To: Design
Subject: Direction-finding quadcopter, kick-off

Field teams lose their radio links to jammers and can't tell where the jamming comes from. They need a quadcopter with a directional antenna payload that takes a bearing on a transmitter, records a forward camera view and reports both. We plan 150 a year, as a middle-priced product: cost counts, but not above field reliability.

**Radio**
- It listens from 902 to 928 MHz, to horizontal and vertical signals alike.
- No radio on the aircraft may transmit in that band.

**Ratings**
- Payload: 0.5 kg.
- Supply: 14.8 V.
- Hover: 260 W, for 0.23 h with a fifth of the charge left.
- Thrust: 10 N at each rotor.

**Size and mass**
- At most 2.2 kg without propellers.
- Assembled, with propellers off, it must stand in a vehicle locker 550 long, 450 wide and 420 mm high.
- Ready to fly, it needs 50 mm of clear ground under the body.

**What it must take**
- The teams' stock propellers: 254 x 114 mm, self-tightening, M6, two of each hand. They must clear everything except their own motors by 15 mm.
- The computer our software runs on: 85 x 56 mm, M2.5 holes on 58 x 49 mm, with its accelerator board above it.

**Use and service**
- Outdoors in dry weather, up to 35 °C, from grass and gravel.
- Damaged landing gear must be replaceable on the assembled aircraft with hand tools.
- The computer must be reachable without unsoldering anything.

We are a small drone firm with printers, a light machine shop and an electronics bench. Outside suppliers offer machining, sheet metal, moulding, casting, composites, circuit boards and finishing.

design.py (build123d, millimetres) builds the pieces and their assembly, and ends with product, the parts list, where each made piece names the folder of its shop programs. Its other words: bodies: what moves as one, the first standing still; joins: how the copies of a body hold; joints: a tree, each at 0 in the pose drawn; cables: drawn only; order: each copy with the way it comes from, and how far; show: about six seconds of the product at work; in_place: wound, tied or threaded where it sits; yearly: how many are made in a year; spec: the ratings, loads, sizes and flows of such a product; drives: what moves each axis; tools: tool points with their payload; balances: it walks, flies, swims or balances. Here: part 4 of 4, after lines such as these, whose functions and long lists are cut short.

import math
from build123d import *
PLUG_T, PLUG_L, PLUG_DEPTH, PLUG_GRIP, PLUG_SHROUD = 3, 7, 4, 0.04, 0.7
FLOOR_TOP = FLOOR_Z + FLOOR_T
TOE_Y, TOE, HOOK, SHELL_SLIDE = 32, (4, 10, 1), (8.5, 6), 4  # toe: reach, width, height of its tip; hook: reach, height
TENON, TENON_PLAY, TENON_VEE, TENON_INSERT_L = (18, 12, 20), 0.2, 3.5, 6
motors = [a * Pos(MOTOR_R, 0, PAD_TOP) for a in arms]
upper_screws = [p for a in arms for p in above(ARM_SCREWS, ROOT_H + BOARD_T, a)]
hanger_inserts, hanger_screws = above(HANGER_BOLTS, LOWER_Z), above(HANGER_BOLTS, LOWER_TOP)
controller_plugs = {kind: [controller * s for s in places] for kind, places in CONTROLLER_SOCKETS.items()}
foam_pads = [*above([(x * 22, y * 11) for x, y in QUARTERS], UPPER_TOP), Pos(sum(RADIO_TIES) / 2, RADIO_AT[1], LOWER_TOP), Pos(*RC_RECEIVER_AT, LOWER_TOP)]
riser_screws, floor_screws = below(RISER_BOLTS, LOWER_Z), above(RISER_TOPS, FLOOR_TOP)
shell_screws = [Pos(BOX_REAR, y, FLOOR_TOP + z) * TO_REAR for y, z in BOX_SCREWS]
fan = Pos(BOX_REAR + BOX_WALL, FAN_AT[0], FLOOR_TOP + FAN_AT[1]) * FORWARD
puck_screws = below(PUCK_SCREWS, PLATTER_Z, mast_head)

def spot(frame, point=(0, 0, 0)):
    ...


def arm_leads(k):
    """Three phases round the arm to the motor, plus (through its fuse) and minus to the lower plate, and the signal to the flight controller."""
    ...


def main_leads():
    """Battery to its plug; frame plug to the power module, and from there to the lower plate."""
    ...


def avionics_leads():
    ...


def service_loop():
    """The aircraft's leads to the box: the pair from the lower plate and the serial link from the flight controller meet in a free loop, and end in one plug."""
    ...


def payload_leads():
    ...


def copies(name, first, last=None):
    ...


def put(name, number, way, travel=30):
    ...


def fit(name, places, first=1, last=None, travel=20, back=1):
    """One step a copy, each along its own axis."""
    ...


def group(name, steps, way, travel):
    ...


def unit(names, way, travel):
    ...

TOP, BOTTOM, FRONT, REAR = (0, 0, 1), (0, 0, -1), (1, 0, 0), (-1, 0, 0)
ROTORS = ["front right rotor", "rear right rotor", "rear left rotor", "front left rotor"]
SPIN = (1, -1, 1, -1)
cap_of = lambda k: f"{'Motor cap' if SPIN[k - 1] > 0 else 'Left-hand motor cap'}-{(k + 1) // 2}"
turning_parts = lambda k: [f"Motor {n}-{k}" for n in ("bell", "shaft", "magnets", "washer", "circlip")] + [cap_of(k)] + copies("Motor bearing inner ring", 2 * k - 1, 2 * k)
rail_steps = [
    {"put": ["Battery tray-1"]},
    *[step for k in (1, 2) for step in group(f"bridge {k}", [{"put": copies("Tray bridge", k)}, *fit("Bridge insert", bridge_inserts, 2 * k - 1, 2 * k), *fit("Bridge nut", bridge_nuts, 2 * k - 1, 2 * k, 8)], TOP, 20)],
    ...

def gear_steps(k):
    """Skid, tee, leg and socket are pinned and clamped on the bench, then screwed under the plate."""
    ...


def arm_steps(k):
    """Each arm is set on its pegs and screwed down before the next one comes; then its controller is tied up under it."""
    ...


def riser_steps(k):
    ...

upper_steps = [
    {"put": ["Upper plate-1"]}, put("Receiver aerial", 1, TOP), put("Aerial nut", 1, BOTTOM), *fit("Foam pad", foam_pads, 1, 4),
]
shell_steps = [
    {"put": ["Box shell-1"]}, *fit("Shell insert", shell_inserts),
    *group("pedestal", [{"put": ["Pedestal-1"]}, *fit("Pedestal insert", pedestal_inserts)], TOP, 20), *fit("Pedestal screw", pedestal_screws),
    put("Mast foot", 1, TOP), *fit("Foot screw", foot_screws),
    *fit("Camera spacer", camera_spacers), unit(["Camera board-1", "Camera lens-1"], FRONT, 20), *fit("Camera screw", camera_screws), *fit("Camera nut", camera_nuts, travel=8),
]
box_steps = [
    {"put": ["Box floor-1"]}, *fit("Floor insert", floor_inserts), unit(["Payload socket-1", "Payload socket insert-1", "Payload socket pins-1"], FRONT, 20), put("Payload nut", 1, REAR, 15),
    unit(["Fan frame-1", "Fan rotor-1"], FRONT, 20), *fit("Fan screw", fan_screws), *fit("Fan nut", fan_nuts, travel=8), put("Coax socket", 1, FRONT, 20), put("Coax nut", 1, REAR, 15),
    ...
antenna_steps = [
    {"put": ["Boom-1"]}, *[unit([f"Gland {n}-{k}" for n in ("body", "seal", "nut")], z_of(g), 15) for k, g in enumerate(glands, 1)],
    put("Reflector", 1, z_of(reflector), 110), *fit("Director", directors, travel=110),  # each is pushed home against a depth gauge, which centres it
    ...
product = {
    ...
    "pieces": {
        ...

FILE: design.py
        **{name: {"bought": "ISO7380 M3x8", "finish": "blackened steel"} for name in ("Motor screw", "Shell screw")},
        **{name: {"bought": "ISO4032 M2.5"} for name in ("Socket nut", "Tee nut", "Bridge nut")},
        "Tenon insert": {"bought": "INSERT M3x6"},
        "Tray screw": {"bought": "ISO10642 M3x8", "finish": "blackened steel"},
        "Socket pinch screw": {"bought": "ISO4762 M2.5x14", "finish": "nickel"},
        "Leg lock screw": {"bought": "ISO4762 M2.5x25", "finish": "blackened steel"},
        "Tee clamp screw": {"bought": "ISO4762 M2.5x8", "finish": "nickel"},
        "Tee cross screw": {"bought": "ISO7045 M2.5x25", "finish": "nickel"},
        "Bridge pinch screw": {"bought": "ISO4762 M2.5x12"},
        "Aerial nut": {"bought": "ISO4032 M4"},
        "Fan screw": {"bought": "ISO7380 M3x12", "finish": "blackened steel"},
        "Fan nut": {"bought": "ISO4032 M3"},
        "Camera screw": {"bought": "ISO4762 M2x16", "finish": "blackened steel"},
        "Camera nut": {"bought": "ISO4032 M2"},
        "Pedestal screw": {"bought": "ISO7380 M3x10", "finish": "blackened steel"},
        **{name: {"bought": "ISO4762 M2.5x8", "finish": "nickel"} for name in ("Foot screw", "Shroud screw")},
        "Foot set screw": {"bought": "ISO4026 M2.5x12", "finish": "blackened steel"},
        "Head screw": {"bought": "ISO4762 M2.5x12", "finish": "blackened steel"},
        "Puck screw": {"bought": "ISO4762 M2x6", "finish": "brass"},  # brass, which the compass doesn't feel
        "Collar screw": {"bought": "ISO4026 M2x3"},
        "Antenna screw": {"bought": "ISO4762 M3x25", "finish": "blackened steel"},
        "Cover screw": {"bought": "TAPPING 2.2x13", "finish": "blackened steel"},
    },
    "bodies": {"frame": ["Lower plate-1"], **{name: turning_parts(k) for k, name in enumerate(ROTORS, 1)}, "fan": ["Fan rotor-1"]},
    # Every machine screw goes in with a thread locker that is safe on plastics; no join names it
    "joins": [
        # The knurled inserts are melted in with a hot tip, not pressed cold
        *[[f"{insert}-{k + 1}", f"{host}-{k // each_has + 1}", "press"] for insert, host, each_has, count in (
            ("Arm insert", "Arm", 5, 20), ("Socket insert", "Leg socket", 4, 8), ("Hanger insert", "Rail hanger", 2, 8), ("Bridge insert", "Tray bridge", 2, 4), ("Riser insert", "Riser", 4, 8),
            ("Floor insert", "Box floor", 10, 10), ("Shell insert", "Box shell", 4, 4), ("Pedestal insert", "Pedestal", 4, 4), ("Tenon insert", "Feed cover", 1, 1),
            ("Leg lock insert", "Leg socket", 1, 2)) for k in range(count)],
        *[join for k in (1, 2, 3, 4) for join in (
            [f"Arm-{k}", f"Arm rod-{k}", "overmould"], [f"Cable tie-{k}", f"Arm-{k}", "tie"], [f"Cable tie-{k}", f"Speed controller-{k}", "tie"],
            [f"Tee half-{k}", f"Leg-{(k + 1) // 2}", "clamp"], [f"Tee half-{k}", f"Skid-{(k + 1) // 2}", "clamp"],
            [f"Skid sleeve-{k}", f"Skid-{(k + 1) // 2}", "press"], [f"Skid cap-{k}", f"Skid-{(k + 1) // 2}", "press"],
            [f"Rail grommet-{k}", f"Rail-{(k + 1) // 2}", "press"], [f"Rail grommet-{k}", f"Rail hanger-{k}", "snap"], [f"Tray bridge-{k % 2 + 1}", f"Rail-{(k + 1) // 2}", "clamp"],
            [f"Foam pad-{k}", "Upper plate-1", "glue"], [f"Foam pad-{k}", "Flight controller case-1", "glue"])],
        *[join for k in (1, 2) for join in ([f"Leg socket-{k}", f"Leg-{k}", "clamp"], [f"Radio tie-{k}", "Telemetry radio-1", "tie"], [f"Radio tie-{k}", "Lower plate-1", "tie"])],
        ["Foam pad-5", "Lower plate-1", "glue"], ["Foam pad-5", "Telemetry radio-1", "glue"], ["Foam pad-6", "Lower plate-1", "glue"], ["Foam pad-6", "Control receiver-1", "glue"],
        ["Mast-1", "Mast foot-1", "glue"], ["Mast-1", "Mast head-1", "glue"],  # epoxy takes up the play; the cross screws set north
        ["Battery pad-1", "Battery tray-1", "glue"], ["Battery strap-1", "Battery-1", "tie"], ["Battery strap-1", "Battery tray-1", "tie"],  # closed by hook and loop
        # Plugs hold by their latches and sprung contacts, and come out by hand
        *[[plug, "Flight controller board-1", "press"] for kind, places in controller_plugs.items() for plug in copies(f"{kind} plug", 1, len(places))],
        ["Header plug-1", "Accelerator-1", "press"], ["Computer cooler-1", "Computer-1", "snap"], ["USB plug-1", "Computer-1", "press"], ["Micro USB plug-1", "Software radio-1", "press"],
        ["Camera lens-1", "Camera board-1", "glue"],
        ["Payload socket insert-1", "Payload socket-1", "crimp"], ["Lead sleeve-1", "Payload plug-1", "clamp"], ["Shield can-1", "Filter board-1", "solder"],
        # A gland's seal grips its rod only once the nut is tightened, and lets go when it is slackened
        *[[f"Gland seal-{k}", rod, "press"] for k, rod in enumerate(["Reflector-1"] * 2 + copies("Driven rod", 1, 2) + [f"Director-{n}" for n in (1, 1, 2, 2, 3, 3)], 1)],
    ],
    "joints": [*[{"name": name, "type": "hinge", "on": "frame", "moves": name, "at": spot(m), "axis": [0, 0, 1]} for name, m in zip(ROTORS, motors)],
               {"name": "fan", "type": "hinge", "on": "frame", "moves": "fan", "at": spot(fan), "axis": [1, 0, 0]}],
    # 920 rpm a volt is 0.0104 N m an ampere: 0.07 N m for 4.7 N in hover; 0.155 at 15 A, for about 10 N of thrust and 9000 rpm at most.
    "drives": [*[{"joint": name, "by": [f"Motor stator-{k}", f"Motor magnets-{k}"], "rated": 0.1, "peak": 0.155, "speed": 54000} for k, name in enumerate(ROTORS, 1)],
               {"joint": "fan", "by": ["Fan frame-1", "Fan rotor-1"], "rated": 0.0004, "peak": 0.0008, "speed": 51000}],
    "tools": [{"on": "Box floor-1", "at": [0, 0, FLOOR_TOP], "payload_kg": 0.5}],  # the payload is the box and antenna as drawn, not a load on top of them
    "balances": True,  # it flies
    # Rails and leads
    #   14.8 V, 60 A: battery > XT60 (the hard disconnect) > power module > 12 AWG pair > lower plate. No fuse is common to the four rotors.
    #     The flight controller limits each motor to 12 V (9000 rpm, 15 A in its phases), which draws 13 A from a pack sagged to 14 V: 4 x 13 + 3 = 55 A at most.
    #     The pack has no protection board: the flight controller reads the power module, throttles back at 60 A, and lands before the cells are flat.
    #     Four 30 A speed controllers, each on a 16 AWG pair with a 25 A fuse in its red lead; three phases on bullet plugs to each motor; back-EMF commutation, no encoders.
    #       Their braking is switched off, since it would unscrew the propellers.
    #     Payload converter, 2 A at most: 3 A fuse on the rear tongue > 20 AWG pair > service loop > pins 1 and 2 of the GX12 in the box's rear wall.
    #   5.2 V, 3 A: power module > 6-way plug (supply, voltage and current) > flight controller, which feeds puck (10-way), telemetry radio (6-way) and control receiver (4-way).
    #   5 V, 5 A: converter > fan and filter board (a pair each), and two pairs to pins 2, 4, 6 and 9 of the computer's header > accelerator and cooler, receiver (USB), camera (ribbon).
    #   Signals: a yellow lead from the flight controller to each speed controller; a PCIe flat cable from computer to accelerator;
    #     the serial link from pins 8, 9 and 10 of the header > pins 3 to 5 of the GX12 > service loop > 4-way plug in the flight controller.
    #   Radio: driven rods > collars > choke > coax > SMA socket > filter board > receiver. It only listens.
    #     The choke is bonded to the coax, and takes a pull on it in its pocket.
    #     The aircraft's own links keep out of the payload's band: telemetry on 433 MHz, control on 2.4 GHz.
    #   Stop: the puck's arming button, the pilot's cut-off switch and the failsafes stop all four signals.
    # Coax and the leads of puck, radio, sensor, serial link and USB have several cores and are drawn as one; flat cables are drawn by their thickness
    # The power module, the arms' fuses and both XT60 plugs hang by their soldered leads, which no join names
    "cables": [*[cable for k in range(4) for cable in arm_leads(k)], *main_leads(), *avionics_leads(), *service_loop(), *payload_leads()],

    "order": [
        # The supply leads are soldered first, to the bare, preheated plate, and their joints are sealed with silicone; the payload's plug hangs free until the box is on
        {"put": ["Lower plate-1"]}, put("Power module", 1, REAR), unit(["Frame plug-1", "Frame plug sheath-1"], REAR, 30),
        *[put(name, k, TOP) for k in (1, 2, 3, 4) for name in ("Speed controller", "Arm fuse")],
        *group("rails", rail_steps, BOTTOM, 30), *fit("Hanger screw", hanger_screws),
        *gear_steps(1), *gear_steps(2),
        *fit("Foam pad", foam_pads, 5, 6), put("Control receiver", 1, TOP), put("Telemetry radio", 1, TOP),
        *[{"put": [tie], "in_place": "tied"} for tie in copies("Radio tie", 1, 2)], put("Telemetry aerial", 1, REAR),
        *[step for k in (1, 2, 3, 4) for step in arm_steps(k)],
        *group("upper plate", upper_steps, TOP, 30), *fit("Upper plate screw", upper_screws),
        unit(["Flight controller case-1", "Flight controller board-1"], TOP, 20), *riser_steps(1), *riser_steps(2),
        # The leads are laid into the rear riser from above and plugged in while the deck is open; the puck waits on its cable
        *[step for kind, places in controller_plugs.items() for step in fit(f"{kind} plug", places, travel=PLUG_DEPTH + 1)],
        # The box is wired on the bench, and comes down on the posts with no lead to the aircraft
        *group("box", box_steps, TOP, 60), *fit("Floor screw", floor_screws, travel=45),
        # Once the shell is on, the ribbon's free end is plugged into the camera outside
        {"group": "shell", "steps": shell_steps}, {"put": ["@shell"], "path": [[SHELL_SLIDE, 0, 0], [0, 0, 60]]}, *fit("Shell screw", shell_screws),
        *group("payload plug", [{"put": ["Payload plug-1", "Payload plug ring-1", "Payload plug insert-1", "Payload plug contacts-1"]}, put("Lead sleeve", 1, REAR, 10)], REAR, 12),
        *group("mast", [{"put": ["Mast head-1"]}, unit(["Puck base-1", "Puck lid-1", "Puck board-1"], TOP, 20), *fit("Puck screw", puck_screws, travel=10),
                        put("Mast", 1, BOTTOM, 30), put("Head screw", 1, REAR, 15)], TOP, 25), put("Foot set screw", 1, REAR, 18),
        {"group": "antenna", "steps": antenna_steps}, {"put": ["@antenna"], "path": [[0, 0, TENON[2] + 1], [150, 0, 0]]}, put("Antenna screw", 1, FRONT, 30), put("Coax plug", 1, REAR, 10),
        put("Battery", 1, BOTTOM, 30), {"put": ["Battery strap-1"], "in_place": "wound"}, put("Battery plug", 1, BOTTOM, 20),
    ],
    "show": [
        *[{"move": {name: 360 * spin}, "seconds": 0.5} for name, spin in zip(ROTORS, SPIN)],
        {"move": {**{name: 3240 * spin for name, spin in zip(ROTORS, SPIN)}, "fan": 2880}, "seconds": 4, "steady": True},
    ],
    "spec": {"grams": 1800,
             "mates": [[cap_of(k), "M6"] for k in (1, 2, 3, 4)],  # the propellers' hubs
             "volts": 14.8, "watts": 260, "run_hours": 0.23,  # in hover, on four fifths of the charge
             "loads": [{"on": f"Motor base-{k}", "newtons": 10, "way": [0, 0, 1]} for k in (1, 2, 3, 4)]},  # full thrust
}
